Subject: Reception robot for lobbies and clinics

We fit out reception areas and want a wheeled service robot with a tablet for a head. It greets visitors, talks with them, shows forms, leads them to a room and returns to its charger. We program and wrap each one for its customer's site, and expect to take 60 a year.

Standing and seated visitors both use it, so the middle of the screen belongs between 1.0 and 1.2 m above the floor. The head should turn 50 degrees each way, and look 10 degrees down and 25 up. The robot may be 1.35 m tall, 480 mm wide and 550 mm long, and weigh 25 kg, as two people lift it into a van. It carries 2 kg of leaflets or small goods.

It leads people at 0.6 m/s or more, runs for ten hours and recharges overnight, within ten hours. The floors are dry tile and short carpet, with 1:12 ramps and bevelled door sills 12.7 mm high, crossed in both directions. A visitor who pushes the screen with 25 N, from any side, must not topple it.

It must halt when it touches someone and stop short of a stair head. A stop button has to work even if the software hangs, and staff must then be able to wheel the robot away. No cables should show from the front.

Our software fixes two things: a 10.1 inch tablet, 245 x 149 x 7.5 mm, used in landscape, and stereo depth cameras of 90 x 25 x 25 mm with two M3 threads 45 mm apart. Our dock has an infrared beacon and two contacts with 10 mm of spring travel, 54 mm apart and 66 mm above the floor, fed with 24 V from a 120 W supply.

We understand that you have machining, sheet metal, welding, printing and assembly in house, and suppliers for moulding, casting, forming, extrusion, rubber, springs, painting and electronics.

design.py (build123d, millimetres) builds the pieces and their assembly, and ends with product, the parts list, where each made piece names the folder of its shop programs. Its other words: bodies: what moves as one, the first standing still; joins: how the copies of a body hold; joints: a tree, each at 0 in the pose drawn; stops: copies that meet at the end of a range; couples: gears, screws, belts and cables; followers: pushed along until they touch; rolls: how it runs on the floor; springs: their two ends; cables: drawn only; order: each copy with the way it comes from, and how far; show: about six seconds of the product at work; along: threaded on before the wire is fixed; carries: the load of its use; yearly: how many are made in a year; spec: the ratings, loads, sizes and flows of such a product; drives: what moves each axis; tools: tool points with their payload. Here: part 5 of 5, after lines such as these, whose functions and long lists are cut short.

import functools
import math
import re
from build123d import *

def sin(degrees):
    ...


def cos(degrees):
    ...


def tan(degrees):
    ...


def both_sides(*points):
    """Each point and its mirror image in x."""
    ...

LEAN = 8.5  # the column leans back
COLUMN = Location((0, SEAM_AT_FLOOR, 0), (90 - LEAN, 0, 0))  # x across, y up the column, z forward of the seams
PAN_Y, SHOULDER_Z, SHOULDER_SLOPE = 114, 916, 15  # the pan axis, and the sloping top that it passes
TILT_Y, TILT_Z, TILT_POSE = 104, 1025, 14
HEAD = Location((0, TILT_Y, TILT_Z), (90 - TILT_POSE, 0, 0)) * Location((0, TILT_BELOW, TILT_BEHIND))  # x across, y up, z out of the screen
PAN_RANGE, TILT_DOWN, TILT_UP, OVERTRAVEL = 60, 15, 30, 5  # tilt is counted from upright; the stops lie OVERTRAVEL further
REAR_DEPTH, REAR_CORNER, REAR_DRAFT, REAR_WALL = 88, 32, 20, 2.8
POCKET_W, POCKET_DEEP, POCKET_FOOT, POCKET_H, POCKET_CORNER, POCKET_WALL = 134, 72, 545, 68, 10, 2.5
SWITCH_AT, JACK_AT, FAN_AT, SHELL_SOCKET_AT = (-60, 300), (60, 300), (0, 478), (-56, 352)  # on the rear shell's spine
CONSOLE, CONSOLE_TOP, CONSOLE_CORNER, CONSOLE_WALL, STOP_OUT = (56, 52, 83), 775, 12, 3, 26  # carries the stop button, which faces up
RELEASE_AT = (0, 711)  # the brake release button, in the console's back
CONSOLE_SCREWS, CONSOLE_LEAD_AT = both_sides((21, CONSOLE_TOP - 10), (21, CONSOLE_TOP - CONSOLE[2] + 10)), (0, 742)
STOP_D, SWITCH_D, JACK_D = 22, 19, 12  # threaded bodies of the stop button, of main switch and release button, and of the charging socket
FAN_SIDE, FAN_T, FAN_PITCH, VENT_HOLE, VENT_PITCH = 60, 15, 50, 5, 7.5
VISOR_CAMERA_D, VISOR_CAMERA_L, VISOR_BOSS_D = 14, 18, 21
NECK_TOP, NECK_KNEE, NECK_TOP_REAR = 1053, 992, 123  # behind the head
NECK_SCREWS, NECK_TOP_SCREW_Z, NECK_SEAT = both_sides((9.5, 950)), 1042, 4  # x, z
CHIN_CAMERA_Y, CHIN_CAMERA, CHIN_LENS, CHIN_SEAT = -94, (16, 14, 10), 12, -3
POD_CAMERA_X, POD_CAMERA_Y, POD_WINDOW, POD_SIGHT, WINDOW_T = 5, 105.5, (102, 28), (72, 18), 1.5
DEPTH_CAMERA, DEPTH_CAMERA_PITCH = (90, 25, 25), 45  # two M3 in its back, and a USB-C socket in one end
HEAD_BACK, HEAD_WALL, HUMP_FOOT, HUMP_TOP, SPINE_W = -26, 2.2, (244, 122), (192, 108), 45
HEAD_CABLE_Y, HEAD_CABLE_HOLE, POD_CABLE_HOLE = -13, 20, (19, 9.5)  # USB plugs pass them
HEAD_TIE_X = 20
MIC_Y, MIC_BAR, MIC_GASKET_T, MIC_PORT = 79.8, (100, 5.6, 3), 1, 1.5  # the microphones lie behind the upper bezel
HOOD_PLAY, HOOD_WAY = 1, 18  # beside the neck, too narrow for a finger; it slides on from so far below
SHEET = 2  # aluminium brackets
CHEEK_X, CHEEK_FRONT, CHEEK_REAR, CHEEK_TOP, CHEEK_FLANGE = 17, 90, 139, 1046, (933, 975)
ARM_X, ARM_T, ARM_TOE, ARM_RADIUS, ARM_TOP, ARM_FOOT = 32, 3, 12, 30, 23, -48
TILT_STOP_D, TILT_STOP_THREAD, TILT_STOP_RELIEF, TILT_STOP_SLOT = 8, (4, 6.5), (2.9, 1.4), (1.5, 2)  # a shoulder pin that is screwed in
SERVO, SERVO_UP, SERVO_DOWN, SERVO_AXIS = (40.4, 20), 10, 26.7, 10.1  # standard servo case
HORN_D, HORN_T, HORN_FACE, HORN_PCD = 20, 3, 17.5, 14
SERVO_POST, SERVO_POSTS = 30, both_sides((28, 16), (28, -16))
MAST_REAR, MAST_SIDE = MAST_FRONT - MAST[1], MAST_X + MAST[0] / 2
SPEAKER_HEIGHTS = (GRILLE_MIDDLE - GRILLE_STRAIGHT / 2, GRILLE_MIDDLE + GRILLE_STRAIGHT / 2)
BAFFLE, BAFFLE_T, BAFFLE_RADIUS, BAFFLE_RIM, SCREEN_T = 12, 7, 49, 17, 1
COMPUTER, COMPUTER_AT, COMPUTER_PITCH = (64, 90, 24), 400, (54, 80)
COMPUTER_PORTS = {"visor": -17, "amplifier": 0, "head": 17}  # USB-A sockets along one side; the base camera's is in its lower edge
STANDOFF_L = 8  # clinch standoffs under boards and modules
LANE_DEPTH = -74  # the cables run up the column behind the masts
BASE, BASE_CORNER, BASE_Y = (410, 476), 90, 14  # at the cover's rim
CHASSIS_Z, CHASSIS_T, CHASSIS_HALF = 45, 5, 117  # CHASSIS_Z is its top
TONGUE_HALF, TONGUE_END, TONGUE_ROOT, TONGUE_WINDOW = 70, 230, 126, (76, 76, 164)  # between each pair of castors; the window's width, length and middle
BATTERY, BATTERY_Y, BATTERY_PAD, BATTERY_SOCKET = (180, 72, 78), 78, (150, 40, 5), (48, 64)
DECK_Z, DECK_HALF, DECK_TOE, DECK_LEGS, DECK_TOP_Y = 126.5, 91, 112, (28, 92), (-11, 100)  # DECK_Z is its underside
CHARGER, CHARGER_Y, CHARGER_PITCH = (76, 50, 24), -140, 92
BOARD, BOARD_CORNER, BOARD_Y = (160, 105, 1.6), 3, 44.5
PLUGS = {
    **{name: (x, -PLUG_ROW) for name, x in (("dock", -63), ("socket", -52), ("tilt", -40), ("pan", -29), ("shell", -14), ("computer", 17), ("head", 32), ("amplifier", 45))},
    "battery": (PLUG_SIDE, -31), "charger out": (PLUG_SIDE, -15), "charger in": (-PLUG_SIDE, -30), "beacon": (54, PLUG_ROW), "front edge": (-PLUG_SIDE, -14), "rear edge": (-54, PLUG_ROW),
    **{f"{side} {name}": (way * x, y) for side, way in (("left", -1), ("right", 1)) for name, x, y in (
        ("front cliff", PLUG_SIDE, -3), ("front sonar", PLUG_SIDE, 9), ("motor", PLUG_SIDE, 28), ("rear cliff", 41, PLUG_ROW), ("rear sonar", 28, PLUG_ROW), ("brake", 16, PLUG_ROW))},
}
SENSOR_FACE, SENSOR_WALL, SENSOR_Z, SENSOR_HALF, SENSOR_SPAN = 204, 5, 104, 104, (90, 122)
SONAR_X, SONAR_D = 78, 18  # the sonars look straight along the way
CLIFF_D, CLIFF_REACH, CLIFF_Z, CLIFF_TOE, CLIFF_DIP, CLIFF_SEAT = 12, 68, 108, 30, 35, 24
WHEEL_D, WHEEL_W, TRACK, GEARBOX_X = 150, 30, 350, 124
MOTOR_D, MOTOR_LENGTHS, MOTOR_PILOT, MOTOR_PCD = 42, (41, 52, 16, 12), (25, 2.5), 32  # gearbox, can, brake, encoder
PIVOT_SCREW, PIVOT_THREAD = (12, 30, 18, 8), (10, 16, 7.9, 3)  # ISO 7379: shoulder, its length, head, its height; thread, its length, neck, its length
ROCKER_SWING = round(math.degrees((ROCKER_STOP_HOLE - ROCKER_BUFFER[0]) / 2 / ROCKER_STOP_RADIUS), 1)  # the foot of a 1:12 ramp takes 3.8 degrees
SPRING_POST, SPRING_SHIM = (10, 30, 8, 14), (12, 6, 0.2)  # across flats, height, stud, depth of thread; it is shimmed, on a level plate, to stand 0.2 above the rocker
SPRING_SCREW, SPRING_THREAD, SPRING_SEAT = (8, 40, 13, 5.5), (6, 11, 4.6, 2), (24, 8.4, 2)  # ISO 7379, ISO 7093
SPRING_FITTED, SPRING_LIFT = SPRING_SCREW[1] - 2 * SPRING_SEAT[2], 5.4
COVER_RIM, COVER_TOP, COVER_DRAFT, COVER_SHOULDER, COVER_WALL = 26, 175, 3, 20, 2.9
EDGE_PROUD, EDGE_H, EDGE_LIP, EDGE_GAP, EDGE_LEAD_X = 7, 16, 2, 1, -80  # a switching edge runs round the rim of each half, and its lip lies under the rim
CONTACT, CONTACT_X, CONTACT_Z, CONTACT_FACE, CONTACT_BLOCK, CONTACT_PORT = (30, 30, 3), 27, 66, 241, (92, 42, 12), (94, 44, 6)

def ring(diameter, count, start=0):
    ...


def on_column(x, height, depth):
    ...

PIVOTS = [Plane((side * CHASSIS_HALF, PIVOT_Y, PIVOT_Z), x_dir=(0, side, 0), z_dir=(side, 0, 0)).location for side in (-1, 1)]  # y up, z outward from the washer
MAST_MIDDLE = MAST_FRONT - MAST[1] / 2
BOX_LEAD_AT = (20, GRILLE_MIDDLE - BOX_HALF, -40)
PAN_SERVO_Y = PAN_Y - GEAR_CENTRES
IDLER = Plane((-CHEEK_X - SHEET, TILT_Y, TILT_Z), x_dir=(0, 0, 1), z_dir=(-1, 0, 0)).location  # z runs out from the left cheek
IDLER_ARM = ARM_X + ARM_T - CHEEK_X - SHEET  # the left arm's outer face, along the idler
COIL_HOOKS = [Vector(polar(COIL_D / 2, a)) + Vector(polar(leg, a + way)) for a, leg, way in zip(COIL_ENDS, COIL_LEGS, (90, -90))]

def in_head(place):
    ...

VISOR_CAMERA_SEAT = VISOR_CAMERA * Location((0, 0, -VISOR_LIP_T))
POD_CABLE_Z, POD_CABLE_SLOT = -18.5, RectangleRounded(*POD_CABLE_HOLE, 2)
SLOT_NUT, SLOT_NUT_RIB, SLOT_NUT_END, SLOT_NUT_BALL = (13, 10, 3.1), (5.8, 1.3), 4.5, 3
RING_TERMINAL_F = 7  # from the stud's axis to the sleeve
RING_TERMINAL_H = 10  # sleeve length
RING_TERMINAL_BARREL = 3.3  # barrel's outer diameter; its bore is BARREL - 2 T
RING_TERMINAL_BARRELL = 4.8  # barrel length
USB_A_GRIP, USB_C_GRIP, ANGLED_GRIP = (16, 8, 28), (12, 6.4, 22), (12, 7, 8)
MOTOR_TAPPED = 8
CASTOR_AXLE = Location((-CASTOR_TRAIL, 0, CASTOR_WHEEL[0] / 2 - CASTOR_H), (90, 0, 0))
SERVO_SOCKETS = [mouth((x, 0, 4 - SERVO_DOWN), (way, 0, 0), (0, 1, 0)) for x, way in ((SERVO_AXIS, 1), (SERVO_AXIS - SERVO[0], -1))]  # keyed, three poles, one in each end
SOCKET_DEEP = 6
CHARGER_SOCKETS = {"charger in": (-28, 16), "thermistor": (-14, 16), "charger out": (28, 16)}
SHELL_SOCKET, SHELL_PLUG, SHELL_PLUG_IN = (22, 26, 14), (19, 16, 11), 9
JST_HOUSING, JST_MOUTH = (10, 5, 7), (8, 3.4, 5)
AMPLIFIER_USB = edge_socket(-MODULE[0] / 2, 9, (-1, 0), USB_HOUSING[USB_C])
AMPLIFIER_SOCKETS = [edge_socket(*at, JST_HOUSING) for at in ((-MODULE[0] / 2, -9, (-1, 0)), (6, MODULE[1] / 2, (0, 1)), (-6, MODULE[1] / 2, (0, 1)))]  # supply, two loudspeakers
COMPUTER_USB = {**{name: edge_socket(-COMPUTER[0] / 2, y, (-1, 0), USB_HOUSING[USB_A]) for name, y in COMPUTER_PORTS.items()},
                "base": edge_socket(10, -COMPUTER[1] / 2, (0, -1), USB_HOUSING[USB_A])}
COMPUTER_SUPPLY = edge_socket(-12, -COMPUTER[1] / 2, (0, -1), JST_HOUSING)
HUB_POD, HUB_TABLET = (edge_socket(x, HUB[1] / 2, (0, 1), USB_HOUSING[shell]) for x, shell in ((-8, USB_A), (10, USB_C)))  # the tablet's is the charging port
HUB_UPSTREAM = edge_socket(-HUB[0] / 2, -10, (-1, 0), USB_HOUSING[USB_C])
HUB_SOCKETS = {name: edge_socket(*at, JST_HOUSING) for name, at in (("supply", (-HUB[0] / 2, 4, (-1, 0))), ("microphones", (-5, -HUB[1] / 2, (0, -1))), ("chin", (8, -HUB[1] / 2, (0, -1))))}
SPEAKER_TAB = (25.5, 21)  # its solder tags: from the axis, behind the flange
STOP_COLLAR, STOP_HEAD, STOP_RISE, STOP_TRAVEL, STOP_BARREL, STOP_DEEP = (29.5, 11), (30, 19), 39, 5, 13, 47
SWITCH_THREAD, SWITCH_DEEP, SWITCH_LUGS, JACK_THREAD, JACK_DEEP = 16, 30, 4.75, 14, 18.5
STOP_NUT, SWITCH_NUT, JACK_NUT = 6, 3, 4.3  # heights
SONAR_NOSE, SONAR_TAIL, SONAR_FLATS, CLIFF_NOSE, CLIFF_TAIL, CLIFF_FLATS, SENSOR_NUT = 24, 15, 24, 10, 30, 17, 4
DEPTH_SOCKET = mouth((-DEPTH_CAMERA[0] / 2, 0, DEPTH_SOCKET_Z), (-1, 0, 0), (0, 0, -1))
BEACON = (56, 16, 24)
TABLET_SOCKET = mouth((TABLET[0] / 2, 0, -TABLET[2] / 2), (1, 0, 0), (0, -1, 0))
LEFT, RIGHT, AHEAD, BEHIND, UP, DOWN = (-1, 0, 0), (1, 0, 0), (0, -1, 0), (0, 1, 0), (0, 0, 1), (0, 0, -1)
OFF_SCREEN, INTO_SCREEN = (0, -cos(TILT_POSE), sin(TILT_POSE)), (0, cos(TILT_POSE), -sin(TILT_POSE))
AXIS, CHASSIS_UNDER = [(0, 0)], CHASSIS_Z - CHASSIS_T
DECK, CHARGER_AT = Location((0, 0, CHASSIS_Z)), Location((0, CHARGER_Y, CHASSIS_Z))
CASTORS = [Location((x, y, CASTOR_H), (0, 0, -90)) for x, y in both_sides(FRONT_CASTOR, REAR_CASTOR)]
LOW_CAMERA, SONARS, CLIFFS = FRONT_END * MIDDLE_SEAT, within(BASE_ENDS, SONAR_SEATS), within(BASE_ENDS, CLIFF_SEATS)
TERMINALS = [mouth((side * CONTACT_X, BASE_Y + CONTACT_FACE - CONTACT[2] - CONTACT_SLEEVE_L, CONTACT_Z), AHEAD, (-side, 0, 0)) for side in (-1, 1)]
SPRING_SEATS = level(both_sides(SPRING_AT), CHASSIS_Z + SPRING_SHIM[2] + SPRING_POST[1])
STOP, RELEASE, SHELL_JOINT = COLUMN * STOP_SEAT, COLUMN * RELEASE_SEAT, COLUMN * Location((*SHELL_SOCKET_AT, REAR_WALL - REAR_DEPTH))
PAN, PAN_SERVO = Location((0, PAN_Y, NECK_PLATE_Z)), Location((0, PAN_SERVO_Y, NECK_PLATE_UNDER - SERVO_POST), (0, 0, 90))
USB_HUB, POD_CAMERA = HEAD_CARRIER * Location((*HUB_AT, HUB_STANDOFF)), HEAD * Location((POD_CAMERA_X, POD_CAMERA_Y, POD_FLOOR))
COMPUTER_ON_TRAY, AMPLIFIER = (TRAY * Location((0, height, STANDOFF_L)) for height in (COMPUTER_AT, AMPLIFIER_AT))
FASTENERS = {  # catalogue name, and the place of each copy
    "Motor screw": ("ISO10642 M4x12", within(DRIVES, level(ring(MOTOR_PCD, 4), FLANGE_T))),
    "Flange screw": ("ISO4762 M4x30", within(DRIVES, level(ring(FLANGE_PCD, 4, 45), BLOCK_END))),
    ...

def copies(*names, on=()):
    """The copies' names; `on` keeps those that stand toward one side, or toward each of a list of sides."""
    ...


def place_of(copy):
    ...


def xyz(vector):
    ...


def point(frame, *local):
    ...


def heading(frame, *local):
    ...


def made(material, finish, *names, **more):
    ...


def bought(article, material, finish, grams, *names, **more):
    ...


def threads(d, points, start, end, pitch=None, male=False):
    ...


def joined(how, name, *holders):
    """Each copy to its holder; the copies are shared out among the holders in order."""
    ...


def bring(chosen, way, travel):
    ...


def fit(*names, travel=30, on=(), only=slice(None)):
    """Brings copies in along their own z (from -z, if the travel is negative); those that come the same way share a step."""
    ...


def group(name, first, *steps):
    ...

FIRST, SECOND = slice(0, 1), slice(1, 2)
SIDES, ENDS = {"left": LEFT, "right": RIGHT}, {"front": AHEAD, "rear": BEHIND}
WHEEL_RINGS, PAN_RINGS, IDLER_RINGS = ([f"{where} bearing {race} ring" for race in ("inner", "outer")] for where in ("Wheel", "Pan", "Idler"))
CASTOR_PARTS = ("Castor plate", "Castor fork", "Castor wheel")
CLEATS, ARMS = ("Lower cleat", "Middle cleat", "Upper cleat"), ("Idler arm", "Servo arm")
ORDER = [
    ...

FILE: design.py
    *bring(["@face"], OFF_SCREEN, 30), *fit("Frame screw"), *bring(copies("Hinge cover"), heading(HEAD, 0, -sin(HOOD_WAY), -cos(HOOD_WAY)), 120), *fit("Hinge cover screw"),
    # The battery slides in from behind, and the base covers go on last; all of this is done with the robot standing
    {"put": copies("Battery"), "path": [[0, 62, 0], [0, 0, 150]]}, *fit("Battery stop", only=SECOND, travel=150), *fit("Battery stop screw", travel=100, only=slice(2, 4)),
    *[step for end, way in ENDS.items() for step in group(f"{end} cover", copies(f"{end.title()} base cover"), bring(copies(f"{end.title()} safety edge"), way, 260))
      + bring([f"@{end} cover"], way, 260) + fit("Cover screw", on=way)],
]

GEARMOTOR = "planetary gear motor 42 mm, 12 V 30 W, 30:1, 2 N m at 89 rpm, keyed shaft 8, with spring-applied brake 0.05 N m 12 V, magnetic quadrature encoder and suppression capacitors"
DRIVE_WHEEL = "drive wheel 150 x 30, polyurethane tread on an aluminium centre, keyed bore 12"
SERVO_UNIT = "serial bus servo, standard size, metal gears, 7.4 V, 3.2 N m, 12-bit absolute encoder, with 20 mm disc horn"
CASTOR_UNIT = "swivel castor with 50 x 20 rubber wheel, 70 high, plate 60 x 60, 40 kg"
STOP_UNIT = "emergency stop button for a 22.3 hole, latching red mushroom, three NC contacts, 6 A"
RELEASE_UNIT = "momentary push button for a 19.2 hole, stainless, one NO contact, 36 V 5 A"
EDGE_UNIT = "pressure-sensitive safety edge 18 x 7, EPDM, self-adhesive, made to length, with 8k2 end resistor and lead; it switches at 10 N"
SWITCH_UNIT = "latching main switch for a 19.2 hole, stainless, 36 V 5 A"
SOCKET_UNIT = "DC charging socket 5.5 x 2.1 for a 12.2 hole, 24 V 5 A"
TABLET_UNIT = "Android tablet 10.1 inch, 245 x 149 x 7.5, 5 V 7 W"
SONAR_UNIT, CLIFF_UNIT = "ultrasonic sensor M18, 5 V, analogue output, with nut", "infrared time-of-flight cliff sensor M12, range 300, 5 V, NPN output, with nut"
SHELL_UNIT = "latching ten-pole in-line connector, 4.2 pitch, 9 A, on a self-adhesive base"
BUSH_STRIP = "mild steel strip with sintered bronze and PTFE lining"

PIECES = {
    **made("mild steel S235", "black paint", "Chassis plate", "Ballast plate", "Left gusset", "Right gusset", "Left rocker", "Right rocker", "Castor bracket"),
    **made("aluminium 5052-H32", "aluminium", "Electronics deck", "Battery stop", "Shell rib", "Computer tray", "Neck plate", "Servo plate", "Servo cheek",
           "Idler cheek", "Head carrier"),
    **made("aluminium 5052-H32", "black anodised aluminium", "Servo arm", "Idler arm"),
    **made("aluminium 6061-T6", "aluminium", "Bearing block", "Motor flange", "Wheel spacer", "Pivot post", "Pivot eye", "Pan housing", "Pan spindle", "Pan spacer", "Spindle gear", "Idler hub"),
    **made("aluminium 6063-T6", "aluminium", "Mast"),
    **made("steel C45", "blackened steel", "Wheel axle"),
    **made("stainless steel 303", "stainless steel", "Idler pin"),
    **made("stainless steel 303", "stainless steel", "Tilt stop pin, thread lock", threads=threads(TILT_STOP_THREAD[0], AXIS, -TILT_STOP_RELIEF[1], -TILT_STOP_THREAD[1], male=True)),
    **made("spring steel", "spring steel", "Balance spring", "Rocker spring"),
    **made("brass C260", "nickel", "Charging contact"),
    **made("brass C360", "brass", "Servo gear"),
    **made("brass C360", "nickel", "Contact sleeve"),
    **made("ABS", "white plastic", "Front shell", "Rear shell", "Front base cover", "Rear base cover"),
    **made("PA12", "white paint", "Shoulder cap", "Nape cover", "Foot collar", "Rear pocket", "Stop console"),
    **made("PA12", "black paint", "Neck foot", "Neck front", "Neck back", "Head frame", "Head back", "Camera pod", "Hinge cover"),
    **made("PA12", "black plastic", "Speaker box", "Contact block", "Sensor bridge"),
    **made("PA12", "white plastic", "Cover block", *CLEATS),
    **made("acrylic", "black plastic", "Pod window"),
    **made("foam", "black foam", "Battery pad", "Tablet pad", "Speaker screen", "Microphone gasket"),
    **made("cork", "cork", "Friction washer"),
    **made("FR4", "green", "Controller board"),
    **{name: {"bought": code} for name, (code, places) in FASTENERS.items()},
    **{name: {"bought": f"BEARING {number}"} for rings, number in ((WHEEL_RINGS, 6001), (PAN_RINGS, 6805), (IDLER_RINGS, 688)) for name in rings},
    **bought("bore circlip DIN 472 28 x 1.2, groove 29.4 x 1.3", "spring steel", "blackened spring steel", 1.8, "Wheel circlip", flexible=True),
    **bought("bore circlip DIN 472 37 x 1.5, groove 39 x 1.6", "spring steel", "blackened spring steel", 3.7, "Housing circlip", flexible=True),
    **bought("shaft circlip DIN 471 25 x 1.2, groove 23.9 x 1.3", "spring steel", "blackened spring steel", 1.8, "Spindle circlip", flexible=True),
    **bought("parallel key DIN6885 A 4 x 4 x 16, steel C45", "steel C45", "bright steel", 1.9, "Wheel key"),
    **bought("parallel key DIN6885 A 3 x 3 x 10, steel C45", "steel C45", "bright steel", 0.7, "Gearmotor key"),
    **bought("large or penny washer ISO7093 M5, 15 x 1, zinc steel", "mild steel", "zinc steel", 1.2, "Wheel washer", "Friction spring washer"),
    **bought("crest-to-crest wave spring with shim ends, 11.6 x 8.5, free height 4.3, 60 N at 2", "stainless spring steel 301", "stainless steel", 0.4, "Friction spring"),
    **bought("shoulder screw 12 x 30, M10, ISO 7379, 12.9", "alloy steel 12.9", "blackened steel", 49.1, "Pivot screw, thread lock",
             threads=threads(PIVOT_THREAD[0], AXIS, -PIVOT_THREAD[3], -PIVOT_THREAD[1], male=True)),
    **bought("hardened washer ISO 7089 M10, 300 HV, 20 x 10.5 x 2", "hardened steel", "zinc steel", 3.6, "Pivot washer"),
    **bought("polyurethane sleeve 7.7 x 12 x 14, 90 Shore A", "polyurethane rubber", "black rubber", 1.1, "Rocker buffer"),
    **bought("shoulder screw 8 x 40, M6, ISO 7379, 12.9", "alloy steel 12.9", "blackened steel", 23, "Spring screw, thread lock",
             threads=threads(SPRING_THREAD[0], AXIS, -SPRING_THREAD[3], -SPRING_THREAD[1], male=True)),
    **bought("hexagon standoff M6 x 30, male-female, 10 across flats, steel", "free-cutting steel", "zinc steel", 19, "Spring post, thread lock",
             threads=threads(SPRING_THREAD[0], AXIS, 0, -SPRING_POST[2], male=True) + threads(SPRING_THREAD[0], AXIS, SPRING_POST[1], SPRING_POST[1] - SPRING_POST[3])),
    **bought("shim ring 6 x 12 x 0.2, steel, DIN 988", "mild steel", "bright steel", 0.1, "Spring post shim"),
    **bought("large or penny washer ISO7093 M8, 24 x 2, zinc steel", "mild steel", "zinc steel", 6.2, "Spring seat", "Spring washer"),
    **bought(EDGE_UNIT, "rubber EPDM", "black rubber", 85, "Front safety edge"), **bought(EDGE_UNIT, "rubber EPDM", "black rubber", 90, "Rear safety edge"),
    **bought("flanged composite bush 12 x 14 x 9, flange 20", BUSH_STRIP, "tin-plated steel", 4, "Pivot bush"),
    **bought("flanged composite bush 6 x 8 x 4, flange 12", BUSH_STRIP, "tin-plated steel", 1.1, "Pinion bush"),
    **bought("hardened dowel pin 8 m6 x 40, steel, ISO 8734", "bearing steel 100Cr6", "bright steel", 15.7, "Rocker stop pin"),
    **bought("crimp ring terminal M4, red, 0.5-1.5 mm2", "copper, tinned", "tin", 0.56, "Contact terminal"),
    **bought("crimp ring terminal M4, red, 0.5-1.5 mm2", "pvc", "red plastic", 0.08, "Terminal sleeve"),
    **bought("USB-A plug, moulded on its lead", "PVC and steel", "black plastic", 6, "Computer plug", "Hub plug"),
    **bought("USB-C plug, moulded on its lead", "PVC and steel", "black plastic", 3, "Amplifier plug", "Hub upstream plug", "Hub charging plug"),
    **bought("angled low USB-C plug, moulded on its lead", "PVC and steel", "black plastic", 1.5, "Base camera plug", "Pod camera plug", "Tablet plug"),
    **bought(SHELL_UNIT, "PA6", "white plastic", 7, "Shell socket", "Shell plug"),
    **bought("T-slot nut with sprung ball for profile 20, slot 6, M5, steel", "mild steel", "zinc steel", 3, "Gusset nut", "Collar nut", "Neck plate nut", "Speaker box nut", "Tray nut",
             threads=threads(5, AXIS, SLOT_NUT_RIB[1], -SLOT_NUT[2])),
    **bought("hexagon standoff M4 x 30, female-female, 7 across flats, brass", "brass", "brass", 9.2, "Servo post",
             threads=threads(4, AXIS, 0, 10) + threads(4, AXIS, SERVO_POST, SERVO_POST - 10)),
    **bought("hardened dowel pin 4 m6 x 16, steel, ISO 8734", "bearing steel 100Cr6", "bright steel", 1.6, "Pan stop pin"),
    **bought("NBR rubber sleeve 5.8 x 8 x 6", "rubber NBR", "black rubber", 0.2, "Tilt stop buffer"),
    **bought("cable tie 2.5 x 100 on a self-adhesive mount 12.5 x 12.5, nylon", "PA6", "white plastic", 0.6, "Lane tie", "Battery lead tie", "Head lead tie"),
    **bought(GEARMOTOR, "steel", "zinc steel", 760, "Gearmotor case", threads=threads(4, ring(MOTOR_PCD, 4), 0, -MOTOR_TAPPED)),
    **bought(GEARMOTOR, "steel", "bright steel", 12, "Gearmotor shaft"),
    **bought(DRIVE_WHEEL, "aluminium", "aluminium", 270, "Wheel rim"), **bought(DRIVE_WHEEL, "polyurethane", "dark grey rubber", 180, "Wheel tyre"),
    **bought(CASTOR_UNIT, "zinc steel", "zinc steel", 86, "Castor plate"), **bought(CASTOR_UNIT, "zinc steel", "zinc steel", 93, "Castor fork"),
    **bought(CASTOR_UNIT, "rubber", "grey", 33, "Castor wheel"),
    **bought(SERVO_UNIT, "PA6, glass-filled", "black plastic", 64, "Pan servo case", "Tilt servo case"),
    **bought(SERVO_UNIT, "aluminium", "aluminium", 4, "Pan servo output", "Tilt servo output", threads=threads(3, ring(HORN_PCD, 4), HORN_FACE, HORN_FACE - HORN_T)),
    **bought("lithium-ion battery pack 4S5P, 14.4 V 25 Ah, with protection board, thermistor and XT30 socket", "lithium-ion cells", "blue plastic", 1690, "Battery"),
    **bought("lithium-ion charger module 4S, 18 to 28 V in, 16.8 V 3 A constant current and voltage, with thermistor input and charge cut-off", "aluminium", "aluminium", 110, "Charger"),
    **bought("infrared dock beacon receiver, three eyes, 5 V, serial output", "ABS", "black plastic", 14, "Beacon receiver", threads=threads(3, both_sides((DEPTH_CAMERA_PITCH / 2, 0)), 0, 6)),
    **bought("single-board navigation computer with heat sink, 5 V 8 W", "FR4 and aluminium", "black anodised aluminium", 130, "Computer"),
    **bought("class D audio amplifier module, 2 x 5 W, 9 to 26 V, USB input", "FR4", "green", 12, "Amplifier"),
    **bought("four-port USB 3 hub module, 9 to 28 V in, with its own 5 V 4 A converter and one USB-C charging port of 5 V 3 A with data", "FR4", "green", 19, "USB hub"),
    **bought("USB microphone array strip 100 x 5.6, four microphones, 5 V", "FR4", "green", 3, "Microphone array"),
    **bought("loudspeaker 66 mm with square flange, 8 ohm, 5 W", "zinc steel", "black paper", 138, "Speaker"),
    **bought("axial fan 60 x 60 x 15, 5 V 1 W, 28 m3/h", "PBT, glass-filled", "black plastic", 41, "Fan"),
    **bought(STOP_UNIT, "PA6", "black plastic", 14, "Stop button body", threads=threads(STOP_D, AXIS, -STOP_BARREL, -0.5, 1.5, True)),
    **bought(STOP_UNIT, "PA6", "red plastic", 9, "Stop button head"), **bought(STOP_UNIT, "PA6", "grey plastic", 38, "Stop button contacts"),
    **bought(STOP_UNIT, "PA6", "grey plastic", 4, "Stop button nut", threads=threads(STOP_D, AXIS, 0, STOP_NUT, 1.5)),

    **bought(SWITCH_UNIT, "stainless steel 304", "stainless steel", 25, "Main switch", threads=threads(SWITCH_D, AXIS, 0, -SWITCH_THREAD, 1, True)),
    **bought(SWITCH_UNIT, "brass", "nickel", 4, "Main switch nut", threads=threads(SWITCH_D, AXIS, 0, SWITCH_NUT, 1)),
    **bought(RELEASE_UNIT, "stainless steel 304", "stainless steel", 25, "Brake release button", threads=threads(SWITCH_D, AXIS, 0, -SWITCH_THREAD, 1, True)),
    **bought(RELEASE_UNIT, "brass", "nickel", 4, "Release button nut", threads=threads(SWITCH_D, AXIS, 0, SWITCH_NUT, 1)),
    **bought(SOCKET_UNIT, "PA6, glass-filled", "black plastic", 2.6, "Charging socket", threads=threads(JACK_D, AXIS, 0, -JACK_THREAD, 1, True)),
    **bought(SOCKET_UNIT, "brass", "nickel", 2, "Charging socket nut", threads=threads(JACK_D, AXIS, 0, JACK_NUT, 1)),
    **bought(SONAR_UNIT, "PBT", "black plastic", 22, "Ultrasonic sensor", threads=threads(SONAR_D, AXIS, 0, -SONAR_TAIL, 1, True)),
    **bought(SONAR_UNIT, "PBT", "black plastic", 1.5, "Sonar nut", threads=threads(SONAR_D, AXIS, 0, SENSOR_NUT, 1)),
    **bought(CLIFF_UNIT, "brass", "nickel", 20, "Cliff sensor", threads=threads(CLIFF_D, AXIS, 0, -CLIFF_TAIL, 1, True)),
    **bought(CLIFF_UNIT, "brass", "nickel", 4, "Cliff sensor nut", threads=threads(CLIFF_D, AXIS, 0, SENSOR_NUT, 1)),
    **bought("stereo depth camera with inertial unit, 90 x 25 x 25, USB 3, 5 V 2 W", "aluminium", "black plastic", 72, "Base depth camera", "Pod depth camera",
             threads=threads(3, both_sides((DEPTH_CAMERA_PITCH / 2, 0)), 0, 5)),
    **bought("USB camera module 16 x 14, M12 lens, 5 V", "plastic", "black plastic", 6, "Chin camera"),
    **bought("USB barrel camera 14 x 18, 5 V", "plastic", "black plastic", 6, "Visor camera"),
    **bought(TABLET_UNIT, "aluminium and glass", "black plastic", 420, "Tablet"), **bought(TABLET_UNIT, "glass", "#f4566c plastic", 50, "Tablet display"),
}

WHEEL_PARTS = ("Gearmotor shaft", "Gearmotor key", "Wheel axle", "Axle set screw, thread lock", "Wheel bearing inner ring", "Wheel spacer", "Wheel key", "Wheel rim", "Wheel tyre",
               "Wheel washer", "Wheel screw, thread lock")
ROCKER_PARTS = ("Pivot eye", "Pivot bush", "Eye screw", "Bearing block", "Block screw", "Wheel bearing outer ring", "Wheel circlip", "Motor flange", "Flange screw", "Gearmotor case", "Motor screw")
CORNERS = {f"{side} {end}": f"{side} rocker" if end == "front" else "base" for end in ENDS for side in SIDES}  # and what carries each castor
BODIES = {
    "base": copies("Chassis plate"),
    **{f"{side} rocker": copies(f"{side.title()} rocker") + copies(*ROCKER_PARTS, on=way) + copies("Castor plate", "Castor screw, thread lock", on=[way, AHEAD]) for side, way in SIDES.items()},
    **{f"{side} wheel": copies(*WHEEL_PARTS, on=way) for side, way in SIDES.items()},
    **{f"{side} spring seat": copies("Spring seat", on=way) for side, way in SIDES.items()},
    **{f"{corner} {part.lower()}": [copy] for part in CASTOR_PARTS[1:] for corner, copy in zip(CORNERS, copies(part))},
    "pan pinion": copies("Pan servo output", "Servo gear", "Servo gear screw"),
    "neck": copies("Pan spindle", "Pan bearing inner ring", "Pan spacer", "Spindle circlip", "Pan stop pin", "Spindle gear", "Gear set screw, thread lock", "Servo cheek",
                   "Idler cheek", "Cheek screw", "Tilt servo case", "Tilt servo screw", "Tilt servo nut", "Idler pin", "Idler screw, thread lock", "Friction washer", "Idler bearing inner ring",
                   "Friction spring", "Friction spring washer", "Friction screw, thread lock", "Balance spring", "Tilt stop pin, thread lock", "Tilt stop nut", "Tilt stop buffer",
                   "Neck front", "Neck back", "Neck insert", "Neck screw"),
    "head": copies("Servo arm", "Idler arm", "Tilt servo output", "Horn screw, thread lock", "Idler hub", "Idler bearing outer ring", "Hub screw", "Bracket screw", "Head carrier",
                   "Arm nut", "Carrier standoff", "Module screw", "USB hub", "Microphone array", "Head back", "Head frame", "Frame insert", "Frame screw", "Tablet",
                   "Tablet display", "Tablet pad", "Chin camera", "Camera pod", "Pod insert", "Pod screw", "Pod depth camera", "Pod camera screw", "Pod window",
                   "Head lead tie", "Hinge cover", "Hinge cover nut", "Hinge cover screw", "Microphone gasket", "Hub plug", "Hub charging plug", "Hub upstream plug", "Tablet plug", "Pod camera plug"),
    "stop button": copies("Stop button head"),
}

PRESSED = {"Wheel bearing outer ring": "Bearing block", "Wheel bearing inner ring": "Wheel axle", "Pan bearing outer ring": "Pan housing", "Pan bearing inner ring": "Pan spindle",
           "Idler bearing outer ring": "Idler hub", "Pivot bush": "Pivot eye", "Pinion bush": "Neck plate", "Rocker stop pin": "Pivot post",
           "Pan stop pin": "Pan spindle",
           "Tilt stop buffer": "Tilt stop pin, thread lock", "Rocker buffer": "Rocker stop pin",
           # Clinch nuts and standoffs are pressed until the sheet flows into their grooves
           "Rib nut": "Shell rib", "Hinge cover nut": "Head carrier", "Tilt stop nut": "Servo cheek",
           "Board standoff": "Electronics deck", "Tray standoff": "Computer tray", "Carrier standoff": "Head carrier",
           # The plugs are gripped by their sockets' springs
           "Computer plug": "Computer", "Amplifier plug": "Amplifier", "Hub plug": "USB hub", "Hub charging plug": "USB hub", "Hub upstream plug": "USB hub", "Tablet plug": "Tablet",
           "Base camera plug": "Base depth camera", "Pod camera plug": "Pod depth camera",
           # The brass inserts are melted in with a hot tip, and hold by their knurls
           "Cover insert": "Cover block", "Bridge insert": "Sensor bridge", "Console insert": "Stop console", "Pocket insert": "Rear pocket", "Speaker insert": "Speaker box",
           "Cap insert": "Shoulder cap", "Nape insert": "Nape cover", "Foot insert": "Neck foot", "Neck insert": "Neck front", "Frame insert": "Head frame", "Pod insert": "Head back"}
GLUED = {"Front safety edge": "Front base cover", "Rear safety edge": "Rear base cover", "Shell socket": "Rear shell", **{cleat: "Front shell" for cleat in CLEATS}, "Battery pad": "Electronics deck", "Tablet pad": "Head back",
         "Speaker screen": "Speaker box", "Friction washer": "Idler pin", "Pod window": "Camera pod", "Chin camera": "Head frame", "Visor camera": "Shoulder cap",
         "Lane tie": "Shell rib", "Battery lead tie": "Electronics deck", "Head lead tie": "Head carrier", "Microphone gasket": "Head frame", "Microphone array": "Microphone gasket"}


def hinge(name, on, moves, at, axis, **more):
    return {"name": name, "type": "hinge", "on": on, "moves": moves, "at": xyz(at), "axis": xyz(axis), **more}


JOINTS = [
    # The floor moves the rockers
    *[hinge(f"{side} rocker", "base", f"{side} rocker", pivot.position, RIGHT, range=[-ROCKER_SWING, ROCKER_SWING]) for side, pivot in zip(SIDES, PIVOTS)],
    *[{"name": f"{side} spring seat", "type": "slide", "on": "base", "moves": f"{side} spring seat", "at": xyz(seat.position), "axis": xyz(UP), "range": [0, SPRING_LIFT]}
      for side, seat in zip(SIDES, SPRING_SEATS)],
    *[hinge(f"{side} wheel", f"{side} rocker", f"{side} wheel", (way[0] * TRACK / 2, 0, WHEEL_D / 2), RIGHT) for side, way in SIDES.items()],
    *[joint for (corner, on), castor in zip(CORNERS.items(), CASTORS) for joint in (
        hinge(f"{corner} castor swivel", on, f"{corner} castor fork", castor.position, UP),
        hinge(f"{corner} castor wheel", f"{corner} castor fork", f"{corner} castor wheel", (castor * CASTOR_AXLE).position, RIGHT))],
    hinge("pan", "base", "neck", PAN.position, UP, range=[-PAN_RANGE, PAN_RANGE]),
    hinge("pan pinion", "base", "pan pinion", PAN_SERVO.position, UP),
    hinge("tilt", "neck", "head", (0, TILT_Y, TILT_Z), RIGHT, range=[TILT_POSE - TILT_UP, TILT_POSE + TILT_DOWN], holds_by=copies("Friction washer", "Idler hub")),
    {"name": "stop button", "type": "slide", "on": "base", "moves": "stop button", "at": point(STOP, 0, 0, STOP_RISE), "axis": heading(STOP, 0, 0, -1),
     "range": [0, STOP_TRAVEL], "holds_by": copies("Stop button head", "Stop button body")},
]

# Supply rails
#   CHARGE 24 V, 3.6 A from a 120 W supply: the socket or the dock contacts, each behind a diode; through a 5 A fuse, the charger, which reads the pack's thermistor, and VLOAD
#   FUSED  14.4 V (12 to 16.8), 15 A fuse: the battery; the charger feeds it with 16.8 V, 3 A through a 5 A fuse; through a 1.1 A fuse, the brake release button
#   VSYS   14.4 V, 2 A in the mean, 13 A for an instant: FUSED through the transistor that the main switch turns on; stop relay, brakes, VLOAD
#   VLOAD  14.4 or 24 V, 1.7 A in the mean, 3 A at most: the power path. It is CHARGE through a diode while that is there, and else VSYS through a transistor.
#          So a docked robot runs from the dock, the charger sees the pack alone, fills it in 9.6 hours and cuts off
#   VAUX   as VLOAD, through a transistor that +5V turns on; through a 3 A fuse, the head's hub; through a 1.1 A fuse, the amplifier
#   VMOT   14.4 V, 10 A: VSYS through the stop relay and then a transistor; wheel bridges, servo converter. The stop button's first contact drops the relay and puts the bridges to sleep,
#          and its second shuts the transistor. The relay closes without load, and the transistor then fills the capacitors with 4 A; the controller reads the voltage behind each, and drops the relay on the dock
#   +7V4   7.4 V, 5 A: converter on VMOT; both servos
#   +5V    5 V, 2.8 A of 5: converter on VLOAD, which runs while VSYS is over 11 V; computer; through a 1.1 A fuse, fan, sensors and the relay's coil
#   +3V3   3.3 V, 0.1 A: regulator on +5V; microcontroller, wheel encoders, safety edges
# Loads and inputs, each with its lead to the controller's socket of the same name
#   wheel motors    a DRV8874 each, 0.2 ohm, limited to 3.6 A, which reports its current and its faults; 2 x 0.5 mm2, and 4 x 0.14 mm2 from the encoder to a timer input
#   brakes          12 V, 0.25 A each; 2 x 0.25 mm2. Springs close them without power: 1.5 N m at each wheel, which holds the loaded robot on 8 degrees. Their current comes from VSYS through a 1.1 A fuse,
#                   a transistor that a bridge's fault shuts, and the stop button's third contact; no rail that the motors can feed reaches them.
#                   The controller reads VSYS, and chops that transistor at 20 kHz so that the coils get 12 V in the mean.
#                   While it is held down, the release button opens them straight from the battery: switched off, stopped, or with the charge that is left when +5V has shut down
#   pan, tilt       driver and encoder in the servo; 3 x 0.34 mm2 for supply and half-duplex bus
#   shell           8 x 0.2 mm2 in a sleeve, in a loop to the rear shell's connector; from there to the stop button's three contacts, the release button, the main switch, and the fan, which is always on
#   edges           2 x 0.14 mm2 each, to two analogue inputs; a touch or a broken lead stops the wheels, and the robot then only backs away
#   sonars, cliffs  3 x 0.14 mm2 each, to four analogue and four digital inputs
#   beacon          3 x 0.14 mm2, from the dock beacon's receiver to a digital input
#   computer        4 x 0.5 mm2, supply and serial line; USB from it to base camera, visor camera, amplifier and the head's hub
#   head            2 x 0.75 mm2 to the hub's converter, beside its USB lead through the pan spindle; USB from it to cameras and microphones, and from its 15 W charging port to the tablet
#   amplifier       2 x 0.34 mm2, and a twin lead to each loudspeaker
#   battery         single wires of 1.5 mm2
#   dock, socket, charger in, charger out   2 x 0.75 mm2 each; the socket's lead runs through the rear shell's connector
# The leads end in keyed plugs; those of USB and of the rear shell are drawn, and the small ones are not
BEND = 3.3  # cable diameters
BOARD_TOP, LANE_FOOT, LANE_TURN = DECK_Z + STANDOFF_L + BOARD[2], 215, 162


def lead(d, *way, finish="black rubber"):
    """A cable along straight runs with rounded corners. A body's name says that the corners after it ride on that body."""
    body, corners = "base", []
    for item in way:
        if isinstance(item, str):
            body = item
        else:
            corners.append((body, Vector(item)))
    runs = [(b - a).normalized() for (_, a), (_, b) in zip(corners, corners[1:])]
    through = [(*corners[0], runs[0])]
    for (body, corner), before, after in zip(corners[1:], runs, runs[1:]):
        reach = BEND * d * tan(before.get_angle(after) / 2)
        through += [(body, corner - before * reach, before), (body, corner + after * reach, after)] if reach > 1 else [(body, corner, (before + after).normalized())]
    return {"d": d, "finish": finish, "through": [[body, xyz(at), xyz(run)] for body, at, run in through + [(*corners[-1], runs[-1])]]}


def in_frame(frame, *points):
    return [(frame * Location(p)).position for p in points]


def plug(name, height, pin=(0, 0)):
    """From a socket on the controller board straight up."""
    return [Vector(PLUGS[name][0] + pin[0], BOARD_Y + PLUGS[name][1] + pin[1], z) for z in (BOARD_TOP, height)]


def lane(name, x, depth=LANE_DEPTH, pin=(0, 0)):
    return plug(name, LANE_TURN, pin) + [on_column(x, LANE_FOOT, depth)]


def out_of(place, *reaches):
    """Points on a socket's or a sensor's axis."""
    return in_frame(place, *[(0, 0, reach) for reach in reaches])


def out_of_angled(place, *reaches):
    """Points beside an angled plug, where its lead leaves."""
    return in_frame(place, *[(0, ANGLED_GRIP[1] / 2 + reach, ANGLED_GRIP[2] / 2) for reach in reaches])


def outward(name, height, x, pin=(0, 0)):
    """From a socket on the controller board up, and across to the side."""
    return plug(name, height, pin) + [(x, plug(name, height, pin)[0].Y, height)]


def side_leads(side, way):
    """Motor, brake and four sensors of one side. The first two have slack for the rocker."""
    x, rocker, case_top = way[0], f"{side} rocker", (WHEEL_D + MOTOR_D) / 2
    encoder, brake = (x * (GEARBOX_X - sum(MOTOR_LENGTHS[:k]) - MOTOR_LENGTHS[k] / 2) for k in (3, 2))
    to = lambda sensors, end, tail, run: out_of(next(at for at in sensors if at.position.X * x > 0 and at.position.Y * end > 0), -tail - run, -tail)
    return [lead(4.5, *outward(f"{side} motor", 167, 105 * x), (105 * x, 0, 167), (105 * x, 0, 116), rocker, (encoder, 0, 116), (encoder, 0, case_top)),
            lead(2.5, *outward(f"{side} brake", 167, 111 * x), (111 * x, 6, 167), (111 * x, 6, 108), rocker, (brake, 0, 108), (brake, 0, case_top + 1)),
            lead(3, *outward(f"{side} front sonar", 156, 98 * x), (98 * x, -90, 156), *to(SONARS, -1, SONAR_TAIL, 25)),
            lead(3, *outward(f"{side} front cliff", 161, 94 * x), (94 * x, -100, 161), *to(CLIFFS, -1, CLIFF_TAIL, 14)),
            lead(3, *outward(f"{side} rear sonar", 163, 98 * x), (98 * x, 125, 163), (98 * x, 165, SENSOR_Z + 10), *to(SONARS, 1, SONAR_TAIL, 16)),
            lead(3, *outward(f"{side} rear cliff", 159, 116 * x), (116 * x, 140, 159), *to(CLIFFS, 1, CLIFF_TAIL, 12))]


def pair_leads(k, finish):
    """The plus (k = 1) or minus wires of battery, dock contacts, charging socket and main switch."""
    cell, lug, (x, s) = plug("battery", 158, (0, 2.5 * k)), SWITCH_AT[0] + SWITCH_LUGS * k, SHELL_SOCKET_AT
    slack, lug_depth, pin, dock_z = BATTERY_Y + BATTERY[1] / 2 + 30, SWITCH_DEEP + 3 - REAR_DEPTH, JACK_AT[1] + 2 - 2 * k, 152.2 - 1.2 * k
    round_the_deck = [(DECK_HALF + 8.5, cell[0].Y + 8), (DECK_HALF + 8.5, slack), (BATTERY_SOCKET[0], slack), (BATTERY_SOCKET[0], BATTERY_Y + BATTERY[1] / 2 - SOCKET_DEEP)]
    sleeve, bend = in_frame(TERMINALS[k > 0], *[(RING_TERMINAL_F + reach, 0, RING_TERMINAL_BARREL / 2) for reach in (RING_TERMINAL_BARRELL - 0.8, RING_TERMINAL_H + 7)])
    return [lead(2.8, *cell, (DECK_HALF + 5, cell[0].Y, 158), *[(x, y, CHASSIS_Z + BATTERY_SOCKET[1] + 2.5 * k) for x, y in round_the_deck], finish=finish),
            lead(2.2, *plug("dock", dock_z, (-2 * k, 0)), *[(-124 - 2 * k, y, dock_z) for y in (-9, 110)], (-124 - 2 * k, 184 + 2 * k, 90), (bend.X, 184 + 2 * k, 90),
                 (bend.X, 205, CONTACT_Z), bend, sleeve, finish=finish),
            lead(2.2, *in_frame(COLUMN, (x + SHELL_SOCKET[0] / 2, s - 8 + 2 * k, -80.5), (JACK_AT[0] + 2 * k, s - 8 + 2 * k, -80.5), (JACK_AT[0] + 2 * k, s - 24, -58 - 2 * k),
                                (JACK_AT[0], pin, -58 - 2 * k), (JACK_AT[0], pin, JACK_DEEP - REAR_DEPTH)), finish=finish),
            lead(1.6, *in_frame(COLUMN, (lug, s - SHELL_SOCKET[1] / 2, SHELL_DEPTH), (lug, s - 24, SHELL_DEPTH), (lug, s - 34, lug_depth), (lug, SWITCH_AT[1] + 1.4, lug_depth)), finish=finish)]


def edge_lead(name, end, height):
    """From the safety edge's lip up the inside of its cover, and back to the board; it unplugs there, and its slack lets the cover slide off."""
    wall, slack = BASE_Y + end * (BASE[1] / 2 - COVER_WALL), BASE_Y + end * TONGUE_ROOT
    return lead(2.5, *outward(name, height, -106), (-106, slack, height), (EDGE_LEAD_X, slack, 84), (EDGE_LEAD_X, wall - end * 12, 84), (EDGE_LEAD_X, wall - end * 9, COVER_RIM - EDGE_LIP / 2),
                (EDGE_LEAD_X, wall, COVER_RIM - EDGE_LIP / 2))


def shell_loop(name, lane_x, shift):
    """Up the lane and over in a loose loop, which pays out as the rear shell is drawn off."""
    x, top = SHELL_SOCKET_AT[0] + shift, SHELL_SOCKET_AT[1] + SHELL_SOCKET[1] / 2 + SHELL_PLUG[1]
    return lead(4, *lane(name, lane_x), *in_frame(COLUMN, (lane_x, 280, LANE_DEPTH), (lane_x, 322 + shift / 2, -60), (x - 20, 345, -52), (x - 20, 450, -42), (x, 450, SHELL_DEPTH), (x, top, SHELL_DEPTH)))


def to_charger(name):
    return in_frame(CHARGER_AT, *[(*CHARGER_SOCKETS[name], CHARGER[2] + rise) for rise in (30, -SOCKET_DEEP)])


def up_the_spindle(x, height, y):
    """From a lane across to the pan spindle, and up its bore."""
    top = on_column(x, (height - LANE_DEPTH * sin(LEAN)) / cos(LEAN), LANE_DEPTH)
    return [top, (0, PAN_Y + y, height), "neck", (0, PAN_Y + y, NECK_SCREWS[0][1] + 10)]


def into_head(x, y, z):
    """Up the neck in front of the tilt servo, through its slot, and in through the head's back."""
    return [(x, CHEEK_FRONT, NECK_KNEE - 6 + 2 * x), (x, CHEEK_FRONT, TILT_Z - 4), "head", *in_frame(HEAD, (x, y, HEAD_BACK - 14), (x, y, z))]


def speaker_lead(height, socket, shift):
    x, box_foot, depth = BOX_LEAD_AT
    tab = height - SPEAKER_TAB[0]
    return lead(2.4, *out_of(AMPLIFIER * socket, -JST_MOUTH[2], 60), *in_frame(COLUMN, (x + shift, 600, depth), (x + shift, tab - 12, depth), (4, tab, depth), (4, tab, BAFFLE - SPEAKER_TAB[1])))


def from_computer(name, run):
    return out_of(COMPUTER_ON_TRAY * COMPUTER_USB[name], USB_A_GRIP[2], USB_A_GRIP[2] + run)


def to_hub(name, run):
    return out_of(USB_HUB * HUB_SOCKETS[name], run, -JST_MOUTH[2])


SERVO_LEAD_Z, SHELL_DEPTH = PAN_SERVO.position.Z + SERVO_SOCKETS[0].position.Z, REAR_WALL - REAR_DEPTH + SHELL_SOCKET[2] / 2
SHELL_SIDE, BOARD_FACE = SHELL_SOCKET_AT[0] + SHELL_SOCKET[0] / 2, MAST_REAR - STANDOFF_L - BOARD[2]
SUPPLY_Z, UPSTREAM_Z = (in_head(USB_HUB * socket).position.Z for socket in (HUB_SOCKETS["supply"], HUB_UPSTREAM))
CABLES = [
    # Base
    *[cable for side, way in SIDES.items() for cable in side_leads(side, way)], *pair_leads(1, "red rubber"), *pair_leads(-1, "black rubber"),
    *[lead(3.5, *plug(name, 148), (88 * x, -10, 148), (88 * x, -95, 148), *to_charger(name)) for name, x in (("charger in", -1), ("charger out", 1))],
    lead(2, *[(x, y, CHASSIS_Z + BATTERY_SOCKET[1]) for x, y in ((-BATTERY_SOCKET[0], BATTERY_Y + BATTERY[1] / 2), (-BATTERY_SOCKET[0], 122), (-97, 122), (-97, -95))], *to_charger("thermistor")),
    edge_lead("front edge", -1, 152), edge_lead("rear edge", 1, 155),
    lead(3, *outward("beacon", 154, 104), (104, 125, 154), (104, 184, 133), (0, 184, 133), (0, 228, 128), (0, 228, SENSOR_Z + BEACON[1] / 2)),
    lead(4, *out_of_angled(LOW_CAMERA * DEPTH_SOCKET, 0, 28), (0, -100, 136), *in_frame(COLUMN, (0, 145, MAST_MIDDLE), (0, 275, MAST_MIDDLE)), *from_computer("base", 22)[::-1]),
    # Column
    shell_loop("shell", -34.3, 4), shell_loop("socket", -45, -4),
    lead(2.5, *in_frame(COLUMN, (SHELL_SIDE, 354, -81.5), (-26, 354, -81.5), (-26, FAN_AT[1] - FAN_SIDE / 2, -81.5))),
    lead(4, *in_frame(COLUMN, (SHELL_SIDE, 360, -82), (-31.5, 360, -82), (-31.5, 400, -82), (-37, 430, -82.5), (-37, 700, -82.5), (*CONSOLE_LEAD_AT, -71), (*CONSOLE_LEAD_AT, -REAR_DEPTH - 7))),
    *[lead(1.4, *in_frame(COLUMN, (x, CONSOLE_TOP - STOP_DEEP, -REAR_DEPTH - 9), (x, RELEASE_AT[1] + 6, -REAR_DEPTH - 9), (x, RELEASE_AT[1], SWITCH_DEEP + 7 - CONSOLE[1] - REAR_DEPTH)))
      for x in (-SWITCH_LUGS, SWITCH_LUGS)],
    lead(4.5, *lane("computer", 12, BOARD_FACE - JST_HOUSING[1] / 2), *out_of(COMPUTER_ON_TRAY * COMPUTER_SUPPLY, 0)),
    lead(3, *lane("amplifier", 46), on_column(46, 450, LANE_DEPTH), *out_of(AMPLIFIER * AMPLIFIER_SOCKETS[0], 22, -JST_MOUTH[2])),
    lead(3, *from_computer("amplifier", 19), *out_of(AMPLIFIER * AMPLIFIER_USB, USB_C_GRIP[2] + 33, USB_C_GRIP[2])),
    *[speaker_lead(*speaker) for speaker in zip(SPEAKER_HEIGHTS, AMPLIFIER_SOCKETS[1:], (-1.4, 1.4))],
    lead(2.5, *in_frame(VISOR_CAMERA_SEAT, (0, 0, -VISOR_CAMERA_L), (0, 0, -VISOR_CAMERA_L - 14)),
         *in_frame(COLUMN, (67, 866, 0), (67, 838, -18), (69, COMPUTER_AT + COMPUTER_PORTS["visor"], -18)), *from_computer("visor", 9)[::-1]),
    # Neck
    lead(3, *lane("pan", -38), on_column(-38, 848.3, LANE_DEPTH), (0, 104, SERVO_LEAD_Z), (0, PAN_SERVO_Y + SERVO_AXIS, SERVO_LEAD_Z)),
    lead(3, *lane("tilt", -41.3), *up_the_spindle(-41.3, 843, 5.5), (-8, TILT_Y, NECK_KNEE - 10), (-8, TILT_Y, TILT_Z + SERVO_AXIS - SERVO[0])),
    lead(4, *lane("head", 41.5), *up_the_spindle(41.5, 844, 0.6), *into_head(3, HEAD_CABLE_Y + 2.5, SUPPLY_Z), *in_frame(HEAD, (HEAD_TIE_X + 3, HEAD_CABLE_Y + 2.5, SUPPLY_Z)), *to_hub("supply", 15)),
    lead(4, *from_computer("head", 14), *in_frame(COLUMN, (74, 445, -66), (36.5, 502, -68), (36.5, 516, LANE_DEPTH)), *up_the_spindle(36.5, 837, -4.8), *into_head(-3, HEAD_CABLE_Y - 3, UPSTREAM_Z),
         *out_of(USB_HUB * HUB_UPSTREAM, USB_C_GRIP[2])),
    # Head; the leads of pod camera and tablet are flat
    lead(2.2, "head", *in_frame(HEAD, (0, CHIN_CAMERA_Y, CHIN_SEAT - CHIN_CAMERA[2]), (0, CHIN_CAMERA_Y, -21), (0, -66, -21), (0, -47, SUPPLY_Z)), *to_hub("chin", 25)),
    lead(2.2, "head", *in_frame(HEAD, (-6, MIC_Y, -MIC_GASKET_T - MIC_BAR[2]), (-6, MIC_Y, SUPPLY_Z), (-6, 45, SUPPLY_Z), (-14, 20, SUPPLY_Z), (-14, -42, SUPPLY_Z)), *to_hub("microphones", 20)),
    lead(0.6, "head", *out_of_angled(POD_CAMERA * DEPTH_SOCKET, 0, 12), *in_frame(HEAD, (0, POD_CAMERA_Y - 15.5, POD_CABLE_Z), (0, 48, POD_CABLE_Z)),
         *out_of(USB_HUB * HUB_POD, USB_A_GRIP[2] + 10, USB_A_GRIP[2])),
    lead(0.6, "head", *out_of_angled(HEAD * TABLET_SOCKET, 0, 2.1), *in_frame(HEAD, (105, 0, -9.35), (105, 44, -9.35)), *out_of(USB_HUB * HUB_TABLET, USB_C_GRIP[2] + 12, USB_C_GRIP[2])),
]

product = {
    "name": "Reception robot",
    "yearly": 60,
    "pieces": PIECES,
    "bodies": BODIES,
    "joins": [join for how, pairs in (("press", PRESSED), ("glue", GLUED)) for name, holder in pairs.items() for join in joined(how, name, holder)]
    + joined("press", "Cleat insert", *CLEATS) + joined("press", "Arm nut", *ARMS),
    "joints": JOINTS,
    "stops": [{"joint": f"{side} rocker", "at": end * ROCKER_SWING, "between": copies("Pivot eye", "Rocker buffer", on=way)} for side, way in SIDES.items() for end in (-1, 1)],
    "followers": [{"joint": f"{side} spring seat", "between": copies("Spring seat", on=way) + copies(f"{side.title()} rocker"), "toward": -1} for side, way in SIDES.items()],
    "couples": [{"follows": "pan pinion", "drive": "pan", "ratio": -1, "between": copies("Servo gear", "Spindle gear")}],
    "springs": [{"copy": "Balance spring-1", "from": ["neck", point(IDLER, *tuple(COIL_HOOKS[0])[:2], -SHEET / 2)], "to": ["head", point(IDLER, *tuple(COIL_HOOKS[1])[:2], IDLER_ARM - ARM_T / 2)]},
                *[{"copy": copy, "from": [f"{side} spring seat", point(place_of(copy), 0, 0, 0)], "to": ["base", point(place_of(copy), 0, 0, SPRING_FITTED)]}
                  for side, copy in zip(SIDES, copies("Rocker spring"))]],
    "drives": [*[{"joint": f"{side} wheel", "by": copies("Gearmotor case", "Gearmotor shaft", on=way), "rated": 2, "peak": 2.7, "speed": 534, "brake": True} for side, way in SIDES.items()],
               {"joint": "pan", "by": copies("Pan servo case", "Pan servo output"), "rated": 1.1, "peak": 3, "speed": 60},
               {"joint": "tilt", "by": copies("Tilt servo case", "Tilt servo output"), "rated": 1.2, "peak": 3.2, "speed": 45}],
    "rolls": {"along": xyz(AHEAD), "wheels": [[f"{side} wheel", *copies("Wheel tyre", on=way)] for side, way in SIDES.items()]
              + [[f"{corner} castor wheel", copy] for corner, copy in zip(CORNERS, copies("Castor wheel"))]},
    "tools": [{"on": "Rear pocket-1", "at": point(COLUMN, 0, POCKET_FOOT + POCKET_WALL, -REAR_DEPTH - POCKET_DEEP / 2), "payload_kg": 2}],
    "carries": [{"on": copies("Rear pocket"), "newtons": 20}],
    "cables": CABLES,
    "order": ORDER,
    "show": [{"move": {"roll": 500}, "seconds": 1.4}, {"move": {"pan": -40}, "seconds": 0.8}, {"move": {"pan": 35, "tilt": -14}, "seconds": 1.4},
             {"move": {"pan": 0, "tilt": 20}, "seconds": 0.9}, {"move": {"tilt": 0}, "seconds": 0.6}, {"move": {"roll": 900}, "seconds": 1.1}],
    "spec": {"grams": 24500, "volts": 14.4, "watts": 28, "run_hours": 10, "size": [BASE[0] + 2 * EDGE_PROUD, None, 1200]},
}
